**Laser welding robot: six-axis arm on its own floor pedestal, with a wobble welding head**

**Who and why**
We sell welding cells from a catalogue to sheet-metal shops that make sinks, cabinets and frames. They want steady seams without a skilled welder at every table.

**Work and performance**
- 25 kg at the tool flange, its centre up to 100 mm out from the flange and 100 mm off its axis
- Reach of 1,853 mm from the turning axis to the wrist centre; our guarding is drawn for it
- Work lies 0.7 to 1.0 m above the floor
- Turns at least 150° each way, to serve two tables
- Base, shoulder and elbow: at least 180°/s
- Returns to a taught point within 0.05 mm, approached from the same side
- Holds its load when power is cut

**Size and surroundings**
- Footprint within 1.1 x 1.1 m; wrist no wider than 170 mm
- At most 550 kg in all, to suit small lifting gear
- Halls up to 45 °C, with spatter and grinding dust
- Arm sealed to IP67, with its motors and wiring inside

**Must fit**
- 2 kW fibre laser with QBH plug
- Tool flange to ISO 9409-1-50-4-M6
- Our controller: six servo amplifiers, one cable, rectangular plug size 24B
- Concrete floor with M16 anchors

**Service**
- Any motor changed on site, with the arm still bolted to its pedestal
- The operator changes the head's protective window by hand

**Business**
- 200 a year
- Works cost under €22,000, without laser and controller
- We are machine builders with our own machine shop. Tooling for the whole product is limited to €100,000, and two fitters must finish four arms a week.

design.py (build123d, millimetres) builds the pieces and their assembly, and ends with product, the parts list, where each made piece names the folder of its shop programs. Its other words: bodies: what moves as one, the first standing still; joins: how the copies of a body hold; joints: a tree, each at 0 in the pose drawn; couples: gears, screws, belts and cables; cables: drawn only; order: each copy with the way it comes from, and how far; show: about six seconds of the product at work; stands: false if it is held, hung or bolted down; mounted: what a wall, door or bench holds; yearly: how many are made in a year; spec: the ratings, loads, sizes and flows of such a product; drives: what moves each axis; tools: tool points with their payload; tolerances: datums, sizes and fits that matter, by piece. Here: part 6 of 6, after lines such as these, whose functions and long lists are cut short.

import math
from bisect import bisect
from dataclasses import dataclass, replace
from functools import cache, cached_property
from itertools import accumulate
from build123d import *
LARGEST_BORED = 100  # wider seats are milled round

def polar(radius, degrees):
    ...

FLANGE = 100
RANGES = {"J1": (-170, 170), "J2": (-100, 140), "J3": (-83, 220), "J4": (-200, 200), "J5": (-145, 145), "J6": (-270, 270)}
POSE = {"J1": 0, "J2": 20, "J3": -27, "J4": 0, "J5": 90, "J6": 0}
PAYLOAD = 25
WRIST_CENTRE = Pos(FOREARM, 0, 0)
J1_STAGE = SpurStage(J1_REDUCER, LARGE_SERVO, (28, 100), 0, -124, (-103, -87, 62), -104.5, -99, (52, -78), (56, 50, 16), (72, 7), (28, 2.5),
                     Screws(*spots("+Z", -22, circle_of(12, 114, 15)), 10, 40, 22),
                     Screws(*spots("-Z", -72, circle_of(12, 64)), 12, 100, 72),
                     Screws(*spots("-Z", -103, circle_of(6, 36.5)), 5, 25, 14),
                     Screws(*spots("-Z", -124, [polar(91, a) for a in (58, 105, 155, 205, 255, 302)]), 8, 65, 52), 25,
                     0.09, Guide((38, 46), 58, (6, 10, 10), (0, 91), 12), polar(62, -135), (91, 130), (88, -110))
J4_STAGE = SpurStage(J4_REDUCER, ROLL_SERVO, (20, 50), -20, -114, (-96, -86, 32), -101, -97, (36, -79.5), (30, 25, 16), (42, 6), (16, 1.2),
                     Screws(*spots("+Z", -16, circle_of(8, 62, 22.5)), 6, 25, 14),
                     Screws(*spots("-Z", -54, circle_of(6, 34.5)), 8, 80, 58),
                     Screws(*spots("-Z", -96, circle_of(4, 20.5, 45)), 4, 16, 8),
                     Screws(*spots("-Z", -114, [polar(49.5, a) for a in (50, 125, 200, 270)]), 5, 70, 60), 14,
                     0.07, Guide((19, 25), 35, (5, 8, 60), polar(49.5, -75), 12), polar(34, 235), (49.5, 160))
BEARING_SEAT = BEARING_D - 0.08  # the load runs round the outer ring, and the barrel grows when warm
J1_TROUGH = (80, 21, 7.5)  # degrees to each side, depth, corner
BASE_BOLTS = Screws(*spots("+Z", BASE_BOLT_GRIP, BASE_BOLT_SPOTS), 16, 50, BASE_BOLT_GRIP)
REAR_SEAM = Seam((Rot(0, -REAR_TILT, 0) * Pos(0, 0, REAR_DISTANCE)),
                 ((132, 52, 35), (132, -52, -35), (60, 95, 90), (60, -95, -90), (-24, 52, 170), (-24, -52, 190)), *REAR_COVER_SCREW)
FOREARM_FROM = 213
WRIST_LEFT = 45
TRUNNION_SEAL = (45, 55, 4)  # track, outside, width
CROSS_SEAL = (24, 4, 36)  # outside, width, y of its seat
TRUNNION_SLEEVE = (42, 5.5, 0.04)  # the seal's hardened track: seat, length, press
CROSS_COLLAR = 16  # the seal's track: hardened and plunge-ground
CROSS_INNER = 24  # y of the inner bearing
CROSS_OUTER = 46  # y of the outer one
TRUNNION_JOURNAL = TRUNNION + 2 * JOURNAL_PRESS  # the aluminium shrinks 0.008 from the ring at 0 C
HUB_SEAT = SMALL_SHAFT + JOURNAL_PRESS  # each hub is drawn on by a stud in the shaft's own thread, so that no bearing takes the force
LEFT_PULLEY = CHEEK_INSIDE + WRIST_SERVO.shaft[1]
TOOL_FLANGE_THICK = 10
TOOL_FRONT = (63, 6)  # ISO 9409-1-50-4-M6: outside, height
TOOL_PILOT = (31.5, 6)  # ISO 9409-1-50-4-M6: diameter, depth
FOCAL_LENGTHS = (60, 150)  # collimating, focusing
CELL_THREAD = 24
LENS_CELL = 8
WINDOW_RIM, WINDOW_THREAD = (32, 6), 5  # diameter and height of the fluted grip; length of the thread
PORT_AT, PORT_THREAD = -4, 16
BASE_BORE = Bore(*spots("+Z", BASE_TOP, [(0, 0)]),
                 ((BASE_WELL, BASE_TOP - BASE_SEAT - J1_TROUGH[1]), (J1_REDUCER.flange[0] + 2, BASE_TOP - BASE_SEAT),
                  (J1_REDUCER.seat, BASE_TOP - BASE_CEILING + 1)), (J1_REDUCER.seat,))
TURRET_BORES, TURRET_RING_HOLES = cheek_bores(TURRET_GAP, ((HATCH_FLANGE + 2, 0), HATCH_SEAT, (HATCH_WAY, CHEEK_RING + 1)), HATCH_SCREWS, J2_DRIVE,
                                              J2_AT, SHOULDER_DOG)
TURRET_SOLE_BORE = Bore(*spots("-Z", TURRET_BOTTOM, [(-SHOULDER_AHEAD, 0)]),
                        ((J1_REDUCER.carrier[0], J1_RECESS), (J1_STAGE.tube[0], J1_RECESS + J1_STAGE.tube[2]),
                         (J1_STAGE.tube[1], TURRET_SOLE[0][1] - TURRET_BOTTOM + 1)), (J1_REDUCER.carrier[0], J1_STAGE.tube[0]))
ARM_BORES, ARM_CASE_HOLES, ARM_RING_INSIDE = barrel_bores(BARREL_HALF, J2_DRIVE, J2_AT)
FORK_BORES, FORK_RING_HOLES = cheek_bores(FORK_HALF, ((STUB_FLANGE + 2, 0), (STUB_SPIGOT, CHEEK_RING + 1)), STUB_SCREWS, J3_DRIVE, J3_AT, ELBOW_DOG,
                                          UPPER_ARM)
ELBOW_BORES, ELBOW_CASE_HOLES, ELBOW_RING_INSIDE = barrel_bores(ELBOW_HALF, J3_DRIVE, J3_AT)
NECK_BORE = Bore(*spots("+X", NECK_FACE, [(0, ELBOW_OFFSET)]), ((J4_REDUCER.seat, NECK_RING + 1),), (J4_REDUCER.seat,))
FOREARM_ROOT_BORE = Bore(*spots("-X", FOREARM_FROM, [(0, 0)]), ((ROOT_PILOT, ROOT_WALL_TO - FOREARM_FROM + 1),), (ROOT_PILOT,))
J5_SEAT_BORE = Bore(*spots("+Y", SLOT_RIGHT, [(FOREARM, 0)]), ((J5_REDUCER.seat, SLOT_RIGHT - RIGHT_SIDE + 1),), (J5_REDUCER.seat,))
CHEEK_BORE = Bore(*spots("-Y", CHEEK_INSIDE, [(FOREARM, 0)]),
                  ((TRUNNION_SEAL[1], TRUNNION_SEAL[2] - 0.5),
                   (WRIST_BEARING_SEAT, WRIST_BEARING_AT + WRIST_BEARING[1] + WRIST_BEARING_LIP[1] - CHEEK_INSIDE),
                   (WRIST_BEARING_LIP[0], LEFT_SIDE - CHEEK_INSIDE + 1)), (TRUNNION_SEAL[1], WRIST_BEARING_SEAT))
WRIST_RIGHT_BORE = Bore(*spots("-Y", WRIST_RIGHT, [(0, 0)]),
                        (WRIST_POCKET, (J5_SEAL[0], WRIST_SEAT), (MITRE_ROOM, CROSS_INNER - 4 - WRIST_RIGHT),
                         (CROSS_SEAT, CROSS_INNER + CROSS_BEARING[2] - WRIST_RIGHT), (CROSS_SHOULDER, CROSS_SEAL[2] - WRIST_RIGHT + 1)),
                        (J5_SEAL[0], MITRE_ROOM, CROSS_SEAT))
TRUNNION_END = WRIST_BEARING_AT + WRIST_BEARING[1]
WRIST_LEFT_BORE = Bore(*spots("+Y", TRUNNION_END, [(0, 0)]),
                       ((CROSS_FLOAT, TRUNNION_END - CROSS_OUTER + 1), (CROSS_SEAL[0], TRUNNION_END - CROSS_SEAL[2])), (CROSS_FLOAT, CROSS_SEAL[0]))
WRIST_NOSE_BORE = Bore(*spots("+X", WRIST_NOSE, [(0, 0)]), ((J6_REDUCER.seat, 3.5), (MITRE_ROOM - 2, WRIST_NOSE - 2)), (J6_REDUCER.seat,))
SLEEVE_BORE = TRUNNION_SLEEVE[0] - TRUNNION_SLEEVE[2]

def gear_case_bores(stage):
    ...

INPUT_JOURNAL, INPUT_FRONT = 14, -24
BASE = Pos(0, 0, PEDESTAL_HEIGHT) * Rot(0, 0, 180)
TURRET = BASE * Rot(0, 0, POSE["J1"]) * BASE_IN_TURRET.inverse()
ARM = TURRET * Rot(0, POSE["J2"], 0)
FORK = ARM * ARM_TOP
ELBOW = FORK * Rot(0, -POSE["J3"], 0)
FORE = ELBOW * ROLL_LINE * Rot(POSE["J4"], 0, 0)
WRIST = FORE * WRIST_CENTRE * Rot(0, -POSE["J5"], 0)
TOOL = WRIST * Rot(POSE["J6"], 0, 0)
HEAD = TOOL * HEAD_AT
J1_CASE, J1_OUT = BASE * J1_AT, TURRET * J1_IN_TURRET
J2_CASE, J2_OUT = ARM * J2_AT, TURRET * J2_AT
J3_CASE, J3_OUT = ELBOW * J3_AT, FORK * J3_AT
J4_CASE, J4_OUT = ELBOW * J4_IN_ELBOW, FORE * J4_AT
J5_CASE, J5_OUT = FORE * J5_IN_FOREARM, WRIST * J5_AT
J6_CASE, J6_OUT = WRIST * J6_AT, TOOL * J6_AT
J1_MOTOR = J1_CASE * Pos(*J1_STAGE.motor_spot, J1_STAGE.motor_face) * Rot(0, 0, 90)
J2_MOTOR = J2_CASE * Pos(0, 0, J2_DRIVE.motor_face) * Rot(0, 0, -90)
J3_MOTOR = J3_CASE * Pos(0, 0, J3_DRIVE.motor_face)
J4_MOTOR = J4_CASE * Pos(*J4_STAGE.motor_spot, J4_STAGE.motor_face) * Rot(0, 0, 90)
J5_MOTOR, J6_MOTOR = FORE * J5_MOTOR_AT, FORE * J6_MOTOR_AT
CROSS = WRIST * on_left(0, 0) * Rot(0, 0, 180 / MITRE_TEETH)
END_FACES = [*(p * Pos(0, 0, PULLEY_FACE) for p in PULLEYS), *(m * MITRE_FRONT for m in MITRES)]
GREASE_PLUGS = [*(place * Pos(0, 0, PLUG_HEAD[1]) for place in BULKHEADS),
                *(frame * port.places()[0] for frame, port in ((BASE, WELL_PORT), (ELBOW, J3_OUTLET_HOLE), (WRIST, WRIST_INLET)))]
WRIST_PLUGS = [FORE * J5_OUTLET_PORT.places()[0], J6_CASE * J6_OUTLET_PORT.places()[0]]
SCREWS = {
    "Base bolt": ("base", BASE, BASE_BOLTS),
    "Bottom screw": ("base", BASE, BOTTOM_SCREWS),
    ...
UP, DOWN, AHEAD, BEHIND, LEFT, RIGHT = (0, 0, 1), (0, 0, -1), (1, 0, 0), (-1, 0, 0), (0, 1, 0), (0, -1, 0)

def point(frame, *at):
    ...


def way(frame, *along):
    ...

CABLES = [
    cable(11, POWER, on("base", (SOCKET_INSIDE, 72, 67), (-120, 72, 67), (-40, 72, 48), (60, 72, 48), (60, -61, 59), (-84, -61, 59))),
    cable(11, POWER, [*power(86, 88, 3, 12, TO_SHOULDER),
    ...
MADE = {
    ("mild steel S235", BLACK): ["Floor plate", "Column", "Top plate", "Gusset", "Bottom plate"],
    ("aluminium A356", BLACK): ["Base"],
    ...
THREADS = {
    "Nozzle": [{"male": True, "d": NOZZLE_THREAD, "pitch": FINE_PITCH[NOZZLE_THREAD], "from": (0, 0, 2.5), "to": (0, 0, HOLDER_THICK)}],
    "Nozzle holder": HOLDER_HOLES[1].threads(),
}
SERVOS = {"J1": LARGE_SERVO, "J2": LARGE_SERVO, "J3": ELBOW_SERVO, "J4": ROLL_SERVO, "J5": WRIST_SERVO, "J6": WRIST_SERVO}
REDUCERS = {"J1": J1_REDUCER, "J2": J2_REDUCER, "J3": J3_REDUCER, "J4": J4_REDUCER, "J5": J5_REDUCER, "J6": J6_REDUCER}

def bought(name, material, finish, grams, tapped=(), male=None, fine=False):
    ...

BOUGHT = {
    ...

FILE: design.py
    "Focusing lens": bought(f"fused silica focusing lens f {FOCAL_LENGTHS[1]} in a cell M24 x 1.5", "glass", "clear", 12,
                            male=(CELL_THREAD, LENS_CELL), fine=True),
    "Protective window": bought("fused silica protective window in a cell M24 x 1.5 with a fluted rim", "glass", "clear", 12,
                                male=(CELL_THREAD, WINDOW_THREAD), fine=True),
    "Fibre socket": bought("QBH fibre receiver 2 kW with dust cap", "stainless steel 304", "stainless steel", 330, male=(CELL_THREAD, LENS_CELL),
                           fine=True),
    "Fibre socket cap": bought("QBH fibre receiver 2 kW with dust cap", "aluminium", "black plastic", 50),
    "Monitor port": bought("capped port M16 x 1.5 for a stray-light monitor", "aluminium", "aluminium", 18, male=(PORT_THREAD, 10), fine=True),
    "Wobble drive": bought("rotating-wedge beam wobble unit, 14 mm aperture, with its socket", "aluminium", "aluminium", 380),
}


def copies(name, count):
    return [f"{name}-{k + 1}" for k in range(count)]


def one(*names):
    return [f"{name}-1" for name in names]


def motor_case(axis):
    return one(f"{axis} motor stator", f"{axis} brake", f"{axis} encoder")


def motor_seals(axis):
    return one(f"{axis} motor seal", f"{axis} motor O-ring")


def numbered(names, *numbers):
    return [f"{name}-{k}" for name in names for k in numbers]


def pairs(*names):
    return numbered(names, 1, 2)


GREASE_LINE = ("Grease fitting", "Grease bulkhead", "Grease plug")
FORK_PARTS = ("Support bearing inner ring", "Stop dog", "Stop dog O-ring", "Harness clamp", "Carrier dowel", "Hub dowel")
BODIES = {
    "base": one("Floor plate", "Base"),
    "turret": [*one("Turret", "J1 reducer output", "J1 dowel", "J1 cable tube", "J2 reducer output", "J2 drive hub", *FORK_PARTS,
                    "Left shoulder cover", "Right shoulder cover", "Left shoulder gasket", "Right shoulder gasket", "J1 stop block",
                    "Shoulder stub shaft", "Shoulder stub O-ring"), "Earth lug-2", *numbered(GREASE_LINE, 3, 4)],
    "upper arm": [*one("Upper arm", "J2 reducer case", "J2 motor flange", "J2 output seal", "Support bearing outer ring", "Support seal",
                       "J3 reducer output", "J3 drive hub", "Left elbow cover", "Right elbow cover", "Left elbow gasket", "Right elbow gasket"),
                  "Stub shaft-1", *motor_case("J2"), *motor_seals("J2"), *pairs("Long stop buffer"), *numbered(FORK_PARTS, 2),
                  *numbered(GREASE_LINE, 5)],
    "elbow": [*one("Elbow housing", "J3 reducer case", "J3 motor flange", "J3 output seal", "J4 reducer case", "J4 gear case", "J4 tube seal",
                   "J4 output seal", "J4 face seal", "Elbow rear cover", "Elbow rear gasket", "Air outlet", "Signal socket", "J4 harness plate",
                   "J4 cable bush"), *pairs("J4 harness post", "Stop buffer"), *motor_case("J3"), *motor_case("J4"),
              *motor_seals("J3"), *motor_seals("J4"), "Support bearing outer ring-2", "Support seal-2", *numbered(GREASE_LINE, 6, 7), "Grease plug-9"],
    "forearm": [*one("Forearm", "Forearm root ring", "Wrist cheek", "J4 reducer output", "J4 cable tube", "J5 reducer case", "Wiring cover",
                     "Wiring gasket", "Wrist bearing outer ring", "Trunnion seal", "J5 belt", "J6 belt", "Harness bracket", "Root dowel",
                     "Wrist outlet plug"), "J4 cable bush-2", *motor_case("J5"), *motor_case("J6"),
                *pairs("Belt cover", "Belt gasket", "Motor plate", "Cheek dowel")],
    "wrist": [*one("Wrist housing", "J5 reducer output", "J5 output seal", "J6 reducer case", "J6 output seal", "Wrist bearing inner ring",
                   "Cross shaft seal", "Trunnion sleeve"), *pairs("Cross bearing outer ring"), "Wrist outlet plug-2", "Grease plug-10"],
    "flange": [*one("Tool flange", "J6 reducer output", "J6 sealing cap", "Flange dowel", "Tool dowel", "Head bracket", "Head body",
                    "Collimator housing", "Focus housing", "Nozzle holder", "Side lid", "Collimating lens", "Focusing lens", "Protective window",
                    "Fibre socket", "Fibre socket cap", "Monitor port", "Wobble drive", "Nozzle", "Gas tube", "Air elbow"),
               *pairs("Cooling plate", "Cooling plate O-ring", "Head dowel", "Holder dowel"), *copies("Water elbow", 4)],
    "J1 input": one("J1 reducer input", "J1 centre wheel"),
    "J1 rotor": one("J1 motor rotor", "J1 pinion", "J1 pinion washer"),
    "J2 rotor": one("J2 motor rotor", "J2 reducer input"),
    "J3 rotor": one("J3 motor rotor", "J3 reducer input"),
    "J4 input": one("J4 reducer input", "J4 centre wheel"),
    "J4 rotor": one("J4 motor rotor", "J4 pinion", "J4 pinion washer"),
    "J5 input": ["J5 reducer input-1", "Timing pulley-1", "End washer-2"],
    "J5 rotor": ["J5 motor rotor-1", "Motor pulley-1", "End washer-1"],
    "J6 input": ["J6 reducer input-1", "Mitre gear-1", "Mitre shim-1", "End washer-5"],
    "cross shaft": ["Cross shaft-1", "Mitre gear-2", "Mitre shim-2", "Timing pulley-2", "End washer-4", "End washer-6",
                    *pairs("Cross bearing inner ring")],
    "J6 rotor": ["J6 motor rotor-1", "Motor pulley-2", "End washer-3"],
}


def screw_copies(name):
    return copies(name, len(SCREWS[name][2].points))


def axis_joint(name, on, moves, frame, along):
    return {"name": name, "type": "hinge", "on": on, "moves": moves, "at": point(frame, 0, 0, 0), "axis": way(frame, *along),
            "range": [end - POSE[name] for end in RANGES[name]]}


def shaft_joint(body, on, frame, z=0):
    return {"name": body, "type": "hinge", "on": on, "moves": body, "at": point(frame, 0, 0, z), "axis": way(frame, *UP)}


def reduced(body, axis, sign):
    return {"follows": body, "drive": axis, "ratio": sign * REDUCERS[axis].ratio, "between": one(f"{axis} reducer input", f"{axis} reducer output"),
            "unit": True}


def drive(axis, rated, peak, speed, **more):
    return {"joint": axis, "by": one(f"{axis} motor stator", f"{axis} motor rotor"), "rated": rated, "peak": peak, "speed": speed, "brake": True,
            **more}


def put(names, frame=None, along=UP, travel=400):
    names = [names] if isinstance(names, str) else names
    names = [n if n[0] == "@" or n.rpartition("-")[2].isdigit() else f"{n}-1" for n in names]
    return {"put": names, **({"from": way(frame, *along), "travel": travel} if frame else {})}


def drive_in(name, clear=0):
    _, frame, pattern = SCREWS[name]
    return put(screw_copies(name), frame, tuple(pattern.way), pattern.length + 5 + clear)


def group(name, *steps):
    return {"group": name, "steps": list(steps)}


def servo_unit(axis):
    return [*motor_case(axis), f"{axis} motor rotor-1"]


def sealed_servo(axis, case):
    return [put(servo_unit(axis)), put(f"{axis} motor seal", case, UP, 50)]


def reducer_unit(axis):
    return one(f"{axis} reducer case", f"{axis} reducer output", f"{axis} reducer input")


def spur_steps(axis, case, *fittings):
    """Centre wheel, gear case, motor and harness plate go on from behind the reducer."""
    return [put(f"{axis} centre wheel", case, DOWN), drive_in(f"{axis} wheel screw"),
            group(f"{axis} gear case", put(f"{axis} gear case"), put(f"{axis} tube seal", case, DOWN, 20),
                  put(numbered(["Grease fitting"], *fittings), case, DOWN, 20), put(f"{axis} motor O-ring", case, DOWN, 20)),
            put(f"@{axis} gear case", case, DOWN), drive_in(f"{axis} gear case screw"),
            group(f"{axis} motor", *sealed_servo(axis, case), put(f"{axis} pinion", case, UP, 40), put(f"{axis} pinion washer", case, UP, 20),
                  drive_in(f"{axis} pinion screw, thread lock")),
            put(f"@{axis} motor", case, DOWN), drive_in(f"{axis} motor screw"), put(copies(f"{axis} harness post", 2), case, DOWN),
            group(f"{axis} harness plate", put(f"{axis} harness plate"), put(f"{axis} cable bush", case, DOWN, 20)),
            put(f"@{axis} harness plate", case, DOWN), drive_in(f"{axis} harness plate screw")]


def barrel_steps(axis, k, link, case, buffer, *motor_steps):
    """The drive is built aside, its dowel first, while the carrier's back can stand on the press's anvil. It is slid into the barrel, and the
    buffers go in at the other end."""
    return [group(f"{axis} drive", put(reducer_unit(axis)), put(f"Carrier dowel-{k}", case, UP, 20), put(f"{axis} motor flange", case, DOWN, 40),
                  drive_in(f"{axis} flange screw"), put(f"{axis} motor O-ring", case, DOWN, 20), *motor_steps),
            put(f"@{axis} drive", case, UP), drive_in(f"{axis} case screw"), put(f"{axis} output seal", case, UP, 20),
            put(pairs(buffer), link, LEFT, 40)]


def barrel_motor_steps(axis, case):
    return [group(f"{axis} motor", *sealed_servo(axis, case)), put(f"@{axis} motor", case, DOWN), drive_in(f"{axis} motor screw"),
            drive_in(f"{axis} draw bolt")]


def support_steps(k, link):
    return [put([f"Support bearing inner ring-{k}", f"Support bearing outer ring-{k}"], link, LEFT, 100), put(f"Support seal-{k}", link, LEFT, 80)]


def hub_steps(axis, k, link, *fittings):
    return [put(f"Hub dowel-{k}", link, RIGHT, 120), put(f"{axis} drive hub", link, RIGHT, 120),
            drive_in(f"{axis} carrier screw"), drive_in(f"{axis} hub screw"), put(numbered(["Grease fitting"], *fittings), link, RIGHT, 120)]


def stub_steps(axis, k, link, stub):
    return [put(stub, link, LEFT, 140), drive_in(f"{axis} stub screw"), put(f"Stop dog O-ring-{k}", link, LEFT, 60),
            put(f"Stop dog-{k}", link, LEFT, 120), drive_in(f"{axis} dog screw")]


def cover_steps(gasket, cover, screw_name):
    frame = SCREWS[screw_name][1]
    return [put(gasket, frame, UP, 120), put(cover, frame, UP, 120), drive_in(screw_name)]


def end_steps(part, k, screw_name, travel=60):
    """A pulley or gear goes on its shaft and is drawn tight by a washer and screw."""
    return [put(part, END_FACES[k - 1], UP, travel), put(f"End washer-{k}", END_FACES[k - 1], UP, travel), drive_in(screw_name)]


def wrist_motor_steps(axis, k, motor):
    return [group(f"{axis} motor", put(servo_unit(axis)), put(f"Motor plate-{k}", motor, UP, 30), drive_in(f"{axis} motor screw"),
                  *end_steps(f"Motor pulley-{k}", 2 * k - 1, f"{axis} motor pulley screw")),
            put(f"@{axis} motor", motor, UP, 160),
            # With the plate slid forward, the endless belt is hooked over the flanged pulley and pushed onto the plain one; then it is tensioned
            {"put": [f"{axis} belt-1"], "in_place": "wound"}, drive_in(f"{axis} plate screw")]


def plug_step(k):
    return put(f"Grease plug-{k}", GREASE_PLUGS[k - 1], UP, 15)


ORDER = [
    put("Floor plate"), put("Column", BASE, UP, 50), put(copies("Gusset", 8), BASE, UP, 450), put("Top plate", BASE, UP, 50),
    put(pairs("Base dowel"), BASE, UP, 30),
    group("base and turret",
          put("Base"), {"put": one("J1 stop slider"), "path": [way(BASE, -5, 0, 0), [0, 0, 50]]},
          *({"put": one(f"{name} J1 buffer"), "path": [way(BASE, *polar(-30, side * J1_TROUGH[0]), 0), [0, 0, 50]]}
            for name, side in (("Left", 1), ("Right", -1))),
          put(reducer_unit("J1"), BASE, UP, 140), drive_in("J1 case screw"), put("J1 output seal", BASE, UP, 30), put("J1 dowel", BASE, UP, 20),
          put("J1 face seal", BASE, UP, 30), plug_step(8),
          group("turret", put("Turret"), put("J1 cable tube", BASE, DOWN, 40), put("J1 stop block", BASE, DOWN, 40), drive_in("Turret stop screw")),
          put("@turret", BASE, UP, 160), drive_in("J1 carrier screw"), *spur_steps("J1", J1_CASE, 1, 2),
          group("connector plate", put("Connector plate"), put(copies("Board standoff", 4), BASE, AHEAD, 20), put("Backup board", BASE, AHEAD, 30),
                drive_in("Board screw"),
                put("Robot socket", BASE, BEHIND, 30), drive_in("Socket screw"), put(["Air inlet", *pairs("Grease bulkhead")], BASE, BEHIND, 20),
                put("Earth screw seal", BASE, BEHIND, 20), drive_in("Earth screw"), put("Earth lug-1", BASE, AHEAD, 20),
                put("Earth nut", BASE, AHEAD, 20),
                put(["Battery box", *copies("Contact spring", 4)], BASE, BEHIND, 30), put(copies("Backup cell", 4), BASE, BEHIND, 30),
                put("Battery lid", BASE, BEHIND, 30), drive_in("Battery lid screw")),
          put("Connector gasket", BASE, BEHIND, 80), put("@connector plate", BASE, BEHIND, 80), drive_in("Connector plate screw"),
          put("Bottom gasket", BASE, DOWN, 30), put("Bottom plate", BASE, DOWN, 30), drive_in("Bottom screw")),
    put("@base and turret", BASE, UP, 100),
    *({"put": pair, "path": [[0, 0, lift], way(BASE, 0, side * 400, 0)]} for name, lift in (("Base washer", 5), ("Base bolt", BASE_BOLTS.length + 5))
      for pair, side in ((numbered([name], 1, 2), 1), (numbered([name], 3, 4), -1))),
    group("upper arm", put("Upper arm"), *barrel_steps("J2", 1, ARM, J2_CASE, "Long stop buffer")),
    # Servo, bearing and seal go in through the left cheek, the way by which they come out for service
    put("@upper arm", ARM, UP), *barrel_motor_steps("J2", J2_CASE), *hub_steps("J2", 1, TURRET, 3, 4), *support_steps(1, ARM),
    group("shoulder stub", put("Shoulder stub shaft"), {"put": one("Shoulder stub O-ring"), "in_place": "opened"}),
    *stub_steps("J2", 1, TURRET, "@shoulder stub"),
    group("wrist",
          put("Wrist housing"), put("Trunnion sleeve", WRIST, LEFT, 30),
          put(["Cross bearing inner ring-1", "Cross bearing outer ring-1"], WRIST, RIGHT, 100),
          put("Cross shaft seal", WRIST, LEFT, 40), put("Cross shaft", WRIST, LEFT, 70),
          put(["Cross bearing inner ring-2", "Cross bearing outer ring-2"], WRIST, LEFT, 40),
          put("Mitre shim-2", WRIST, RIGHT, 90), *end_steps("Mitre gear-2", 6, "Cross shaft gear screw", 90),
          group("J6 drive", put(reducer_unit("J6")), put("Flange dowel", TOOL, AHEAD, 20), put("J6 output seal", WRIST, AHEAD, 20),
                put("Mitre shim-1", WRIST, BEHIND, 30), *end_steps("Mitre gear-1", 5, "J6 input gear screw"),
                put("J6 sealing cap", WRIST, AHEAD, 20)),
          put("@J6 drive", WRIST, AHEAD, 70), drive_in("J6 case screw"), put("Tool flange", TOOL, AHEAD, 20),
          drive_in("Tool flange screw"), put("J5 output seal", WRIST, RIGHT, 40), put(reducer_unit("J5"), WRIST, RIGHT, 60),
          drive_in("J5 output screw"), plug_step(10), put("Wrist outlet plug-2", WRIST_PLUGS[1], UP, 15)),
    group("forearm",
          put("Forearm"), put("Root dowel", FORE, BEHIND, 30), put("Forearm root ring", FORE, BEHIND, 30),
          put("J4 cable tube", FORE, BEHIND, 70),
          put(copies("Cheek dowel", 2), FORE, LEFT, 30), put("@wrist", FORE, LEFT, 160), drive_in("J5 case screw"),
          group("wrist cheek", put("Wrist cheek"), put(one("Wrist bearing inner ring", "Wrist bearing outer ring"), FORE, RIGHT, 20),
                put("Trunnion seal", FORE, RIGHT, 20)),
          # A tube through the cheek's lip presses the inner ring onto its journal
          put("@wrist cheek", FORE, LEFT, 60), drive_in("Cheek screw"), put("Wrist outlet plug-1", WRIST_PLUGS[0], UP, 15),
          *end_steps("Timing pulley-1", 2, "J5 input pulley screw"), *end_steps("Timing pulley-2", 4, "Cross shaft pulley screw"),
          *wrist_motor_steps("J5", 1, J5_MOTOR), *wrist_motor_steps("J6", 2, J6_MOTOR)),
    group("elbow", put("Elbow housing"), *barrel_steps("J3", 2, ELBOW, J3_CASE, "Stop buffer", *barrel_motor_steps("J3", J3_CASE)),
          *support_steps(2, ELBOW), plug_step(9),
          put(one("Air outlet", "Signal socket"), ELBOW, AHEAD, 30), put(reducer_unit("J4"), ELBOW, AHEAD, 100), drive_in("J4 case screw"),
          put("J4 output seal", ELBOW, AHEAD, 30), put("J4 face seal", ELBOW, AHEAD, 50)),
    put("@elbow", ARM, UP), *hub_steps("J3", 2, FORK, 5), *stub_steps("J3", 2, FORK, "Stub shaft"),
    put("@forearm", FORE, AHEAD, 160), drive_in("J4 carrier screw"), *spur_steps("J4", J4_CASE, 6, 7),
    put("Harness clamp-1", TURRET, LEFT, 100), drive_in("Turret clamp screw"), put("Harness clamp-2", ARM, LEFT, 100), drive_in("Arm clamp screw"),
    put("Earth lug-2", TURRET, LEFT, 40), drive_in("Turret earth screw"),
    group("harness bracket", put("Harness bracket"), put("J4 cable bush-2", FORE, AHEAD, 20)), put("@harness bracket", FORE, RIGHT, 120),
    drive_in("Harness bracket screw"),
    *(step for name in ("Left shoulder", "Right shoulder", "Left elbow", "Right elbow")
      for step in cover_steps(f"{name} gasket", f"{name} cover", f"{name} cover screw")),
    put(numbered(["Grease bulkhead"], 3, 4, 5), TURRET, RIGHT, 30),
    *cover_steps("Elbow rear gasket", "Elbow rear cover", "Rear cover screw"), *cover_steps("Wiring gasket", "Wiring cover", "Wiring cover screw"),
    *cover_steps("Belt gasket-1", "Belt cover-1", "Right belt cover screw"), *cover_steps("Belt gasket-2", "Belt cover-2", "Left belt cover screw"),
    put(numbered(["Grease bulkhead"], 6, 7), ELBOW * REAR_SEAM.at, UP, 40),
    # Each gear room is filled through its inlet until grease leaves the open outlet; the axis is run warm, and then both are plugged
    *map(plug_step, range(1, 8)),
    group("head bracket", put("Head bracket"), put("Tool dowel", HEAD, BEHIND, 20), put(pairs("Head dowel"), HEAD, AHEAD, 20)),
    put("@head bracket", HEAD, AHEAD, 30), drive_in("Bracket screw"),
    group("collimator", put("Collimator housing"), put("Collimating lens", HEAD, DOWN, 20)),
    group("focus housing", put("Focus housing"), put("Focusing lens", HEAD, UP, 20), put("Protective window", HEAD, DOWN, 20),
          put(pairs("Holder dowel"), HEAD, DOWN, 20), *map(drive_in, ("Lens block screw", "Window block screw", "Front lens block screw"))),
    group("head",
          put("Head body"), put("@collimator", HEAD, UP, 20), drive_in("Collimator screw"),
          put(one("Fibre socket", "Fibre socket cap"), HEAD, UP, 20),
          put("@focus housing", HEAD, DOWN, 20), drive_in("Focus housing screw"), put("Nozzle holder", HEAD, DOWN, 20),
          drive_in("Nozzle holder screw"), put("Nozzle", HEAD, DOWN, 20),
          put("Gas tube", HEAD, DOWN, 40), drive_in("Gas tube screw"), put("Air elbow", HEAD, BEHIND, 20),
          put("Wobble drive", HEAD, RIGHT, 60), drive_in("Wobble drive screw"), put("Side lid", HEAD, LEFT, 20), drive_in("Side lid screw"),
          drive_in("Purge port screw"),
          put(copies("Cooling plate O-ring", 2), HEAD, LEFT, 30), put(copies("Cooling plate", 2), HEAD, LEFT, 30),
          drive_in("Upper cooling plate screw"), drive_in("Lower cooling plate screw"),
          put(copies("Water elbow", 4), HEAD, LEFT, 20), put("Monitor port", HEAD, AHEAD, 20)),
    put("@head", HEAD, AHEAD, 60), drive_in("Head screw"),
]

PRESSED = [*(tuple(one(*pair)) for pair in (
               ("J1 face seal", "Base"), ("J1 cable tube", "Turret"), ("J4 cable tube", "Forearm root ring"), ("J1 tube seal", "J1 gear case"),
               ("J4 tube seal", "J4 gear case"), ("J4 face seal", "Elbow housing"), ("J4 output seal", "J4 reducer case"),
               ("J5 output seal", "Wrist housing"), ("J6 output seal", "J6 reducer case"), ("Trunnion seal", "Wrist cheek"),
               ("Cross shaft seal", "Wrist housing"), ("Cross bearing outer ring", "Wrist housing"), ("Wrist bearing inner ring", "Wrist housing"),
               ("J1 dowel", "J1 reducer output"), ("Flange dowel", "J6 reducer output"), ("Tool dowel", "Head bracket"),
               ("J1 cable bush", "J1 harness plate"), ("J4 cable bush", "J4 harness plate"), ("J1 output seal", "J1 reducer case"),
               ("Trunnion sleeve", "Wrist housing"), ("Root dowel", "Forearm"), ("J6 sealing cap", "J6 reducer output"),
               *((f"{axis} motor seal", f"{axis} motor stator") for axis, servo in SERVOS.items() if servo.seal))),
           *zip([*pairs("Motor pulley", "Timing pulley", "Mitre gear")],
                one("J5 motor rotor", "J6 motor rotor", "J5 reducer input", "Cross shaft", "J6 reducer input", "Cross shaft")),
           *((copy, f"{seat}-1") for name, seat in (
               ("Base dowel", "Top plate"), ("Long stop buffer", "Upper arm"), ("Stop buffer", "Elbow housing"), ("Cheek dowel", "Forearm"),
               ("Cross bearing inner ring", "Cross shaft"), ("Head dowel", "Head bracket"), ("Holder dowel", "Focus housing")) for copy in pairs(name)),
           *(pair for k, axis, fork, link in ((1, "J2", "Turret-1", "Upper arm-1"), (2, "J3", "Upper arm-1", "Elbow housing-1")) for pair in (
               (f"{axis} output seal-1", link), (f"Support bearing outer ring-{k}", link), (f"Support seal-{k}", link),
               (f"Carrier dowel-{k}", f"{axis} reducer output-1"), (f"Hub dowel-{k}", fork))),
           ("J4 cable bush-2", "Harness bracket-1")]
# MIG fillets
WELDED = [("Column-1", "Floor plate-1"), ("Top plate-1", "Column-1"),
          *((g, other) for g in copies("Gusset", 8) for other in one("Column", "Floor plate"))]

HALF_SEAM = [(0, 0, 0, 0, 0, 0), (-6, 1, 3, 12, -14, 21), (-10, 4, 13, 17, -44, 30), (-11, 12, 30, 18, -76, 25), (-10, 21, 48, 17, -101, 15),
             (-6, 30, 65, 11, -119, 7), (0, 35, 73, 0, -127, 0)]
ROUND_SEAM = [*HALF_SEAM[1:], *((-j1, j2, j3, -j4, j5, -j6) for j1, j2, j3, j4, j5, j6 in HALF_SEAM[-2::-1])]
PARKED = (45, -25, 15, 60, -150, 0)


def band(d):
    return ("JS" if d % 0.5 else "H") + ("9" if d > LARGEST_BORED and d != BEARING_SEAT else "7")


def seats(*bores, more=()):
    """Datums on the first seat's shoulder and bore; bored seats and the support bearing's are held to IT7, the other milled ones to IT9."""
    fits = [(bore, d, top, depth) for bore in bores for (d, depth), (_, top) in zip(bore.steps, ((0, 0), *bore.steps)) if d in bore.fits]
    bore, d, top, depth = fits[0]
    return {"general": "ISO 2768-mK",
            "datums": [point(bore.places()[0], d / 2 + 1.5, 0, -top), point(bore.places()[0], d / 2, 0, -(top + depth) / 2)],
            "features": [*({"at": point(bore.places()[0], d / 2, 0, -(top + depth) / 2), "size": band(d), "ra": 1.6} for bore, d, top, depth in fits),
                         *more]}


product = {
    "name": "Robotic fibre laser welding arm, six axes, on a pedestal",
    "yearly": 200,
    "pieces": {**{name: {"folder": name.lower().replace(" ", "_"), "material": material, "finish": finish,
                         **({"threads": THREADS[name]} if name in THREADS else {})}
                  for (material, finish), names in MADE.items() for name in names}, **BOUGHT},
    "bodies": {body: [*members, *(c for name, (on, _, _) in SCREWS.items() if on == body for c in screw_copies(name))]
               for body, members in BODIES.items()},
    "joins": [*([*pair, "weld"] for pair in WELDED), *([*pair, "press"] for pair in PRESSED)],
    "joints": [
        axis_joint("J1", "base", "turret", J1_CASE, UP), axis_joint("J2", "turret", "upper arm", TURRET, LEFT),
        axis_joint("J3", "upper arm", "elbow", FORK, RIGHT),
        axis_joint("J4", "elbow", "forearm", J4_CASE, UP), axis_joint("J5", "forearm", "wrist", FORE * WRIST_CENTRE, RIGHT),
        axis_joint("J6", "wrist", "flange", J6_CASE, UP),
        shaft_joint("J1 input", "base", J1_CASE, INPUT_FRONT), shaft_joint("J1 rotor", "base", J1_MOTOR),
        shaft_joint("J2 rotor", "upper arm", J2_MOTOR), shaft_joint("J3 rotor", "elbow", J3_MOTOR),
        shaft_joint("J4 input", "elbow", J4_CASE, INPUT_FRONT), shaft_joint("J4 rotor", "elbow", J4_MOTOR),
        shaft_joint("J5 input", "forearm", J5_CASE, INPUT_FRONT), shaft_joint("J5 rotor", "forearm", J5_MOTOR),
        shaft_joint("J6 input", "wrist", J6_CASE, INPUT_FRONT), shaft_joint("cross shaft", "wrist", CROSS, CROSS_OUTER),
        shaft_joint("J6 rotor", "forearm", J6_MOTOR),
    ],
    "couples": [
        reduced("J1 input", "J1", 1), reduced("J2 rotor", "J2", 1), reduced("J3 rotor", "J3", -1), reduced("J4 input", "J4", 1),
        reduced("J5 input", "J5", 1), reduced("J6 input", "J6", -1),
        *({"follows": f"{axis} rotor", "drive": f"{axis} input", "ratio": -stage.teeth[1] / stage.teeth[0],
           "between": one(f"{axis} pinion", f"{axis} centre wheel")} for axis, stage in (("J1", J1_STAGE), ("J4", J4_STAGE))),
        {"follows": "J5 rotor", "drive": "J5 input", "between": ["Motor pulley-1", "Timing pulley-1"], "belt": "J5 belt-1"},
        # The cross shaft lies in the J5 axis, so turning J5 also turns the J6 motor, and the controller makes up for it; a couple has one driver only
        {"follows": "cross shaft", "drive": "J6 input", "ratio": -1, "between": ["Mitre gear-2", "Mitre gear-1"]},
        {"follows": "J6 rotor", "drive": "cross shaft", "between": ["Motor pulley-2", "Timing pulley-2"], "belt": "J6 belt-1"},
    ],
    "drives": [drive("J1", 980, 2450, 205), drive("J2", 1300, 3000, 205), drive("J3", 460, 1100, 260), drive("J4", 85, 240, 415),
               drive("J5", 70, 170, 415), drive("J6", 35, 100, 880, **{"with": "J5"})],
    "tools": [{"on": "Tool flange-1", "at": point(TOOL, FLANGE, 0, 0), "payload_kg": PAYLOAD}],
    "tolerances": {"Base": seats(BASE_BORE), "J1 gear case": seats(*gear_case_bores(J1_STAGE)), "J4 gear case": seats(*gear_case_bores(J4_STAGE)),
                   "Turret": seats(*TURRET_BORES, TURRET_SOLE_BORE),
                   "Upper arm": seats(*ARM_BORES[::-1], *FORK_BORES), "Elbow housing": seats(*ELBOW_BORES[::-1], NECK_BORE),
                   "Forearm": seats(FOREARM_ROOT_BORE, J5_SEAT_BORE, more=[{"at": [FOREARM_FROM, 0, -60], "place": 0.05}]),
                   "Wrist cheek": seats(CHEEK_BORE),
                   "Wrist housing": seats(WRIST_RIGHT_BORE, WRIST_LEFT_BORE, WRIST_NOSE_BORE, more=[
                       {"at": [d / 2, y, 0], "size": size, "ra": 0.8}
                       for d, y, size in ((TRUNNION_JOURNAL, TRUNNION_END - 3, "js6"), (TRUNNION_SLEEVE[0], WRIST_LEFT + 3, "js7"))]),
                   "Tool flange": {"general": "ISO 2768-mK", "features": [
                       {"at": [d / 2, 0, TOOL_FLANGE_THICK - TOOL_FRONT[1] / 2], "size": size, "ra": 1.6}
                       for d, size in ((TOOL_FRONT[0], "h8"), (TOOL_PILOT[0], "H7"))]},
                   "Cross shaft": {"general": "ISO 2768-mK", "features": [
                       *({"at": [-HUB_SEAT / 2, 0, z], "size": "js6", "ra": 0.8} for z in (CROSS_INNER - 4, LEFT_PULLEY + 4)),
                       {"at": [CROSS_COLLAR / 2, 0, CROSS_SEAL[2] + CROSS_SEAL[1] / 2], "size": "h8", "ra": 0.4}]},
                   "Trunnion sleeve": {"general": "ISO 2768-fH", "features": [{"at": [TRUNNION_SEAL[0] / 2, 0, 2], "size": "h8", "ra": 0.4},
                                                                              {"at": [SLEEVE_BORE / 2, 0, 3], "size": "JS6", "ra": 0.8}]}},
    "order": ORDER,
    "show": [*({"move": dict(zip(RANGES, angles)), "seconds": 0.4, "steady": True} for angles in ROUND_SEAM),
             {"move": dict(zip(RANGES, PARKED)), "seconds": 1.2}, {"move": dict.fromkeys(RANGES, 0), "seconds": 1.2}],

    # Supply, from the controller's cabinet through the rear socket; the stop buttons cut the drives there and the brakes close:
    #   200 V three-phase from six servo amplifiers, 36 A peak for J1 and J2, 20 A for J3, 10 A for J4 to J6: each motor's power cable
    #   24 V, 3.5 A in all, from the brake output: two cores in each power cable
    #   5 V, 1 A, and six serial pairs from the servo card: the feed cable to the backup board, then each encoder's cable
    #   6 V from four cells, which keep the encoders' counts while the power is off: the battery lead, then two cores in each encoder's cable
    #   24 V, 0.8 A, and eight inputs and outputs from the I/O card: the tool signal cable to the elbow; air at 5 bar in the hose beside it
    #   Earth: from the socket to its own stud, and on to the turret; a core in each power cable earths the motor and the link that it is bolted to
    # The breakers for these rails are in the cabinet; the cells have their fuse and diode on the board. Each motor's plug has a cable clamp.
    # Fibre, water, shield gas, air for the cross jet and the wobble drive's lead come from the laser's own cabinet and are plugged in on the head.
    "cables": CABLES,
    "stands": False,
    "mounted": ["Floor plate-1"],  # on eight M16 anchors, which the installer sets
    # Flat metal joints without a gasket (reducers, hubs, gear cases, root ring, wrist cheek) are closed with liquid sealant, which is not drawn
    # The seal rating is the arm's; the head is only dust-tight, and its window faces the work
    "spec": {"grams": 465000, "ip": 67, "watts": 1000, "ambient": 45},
}
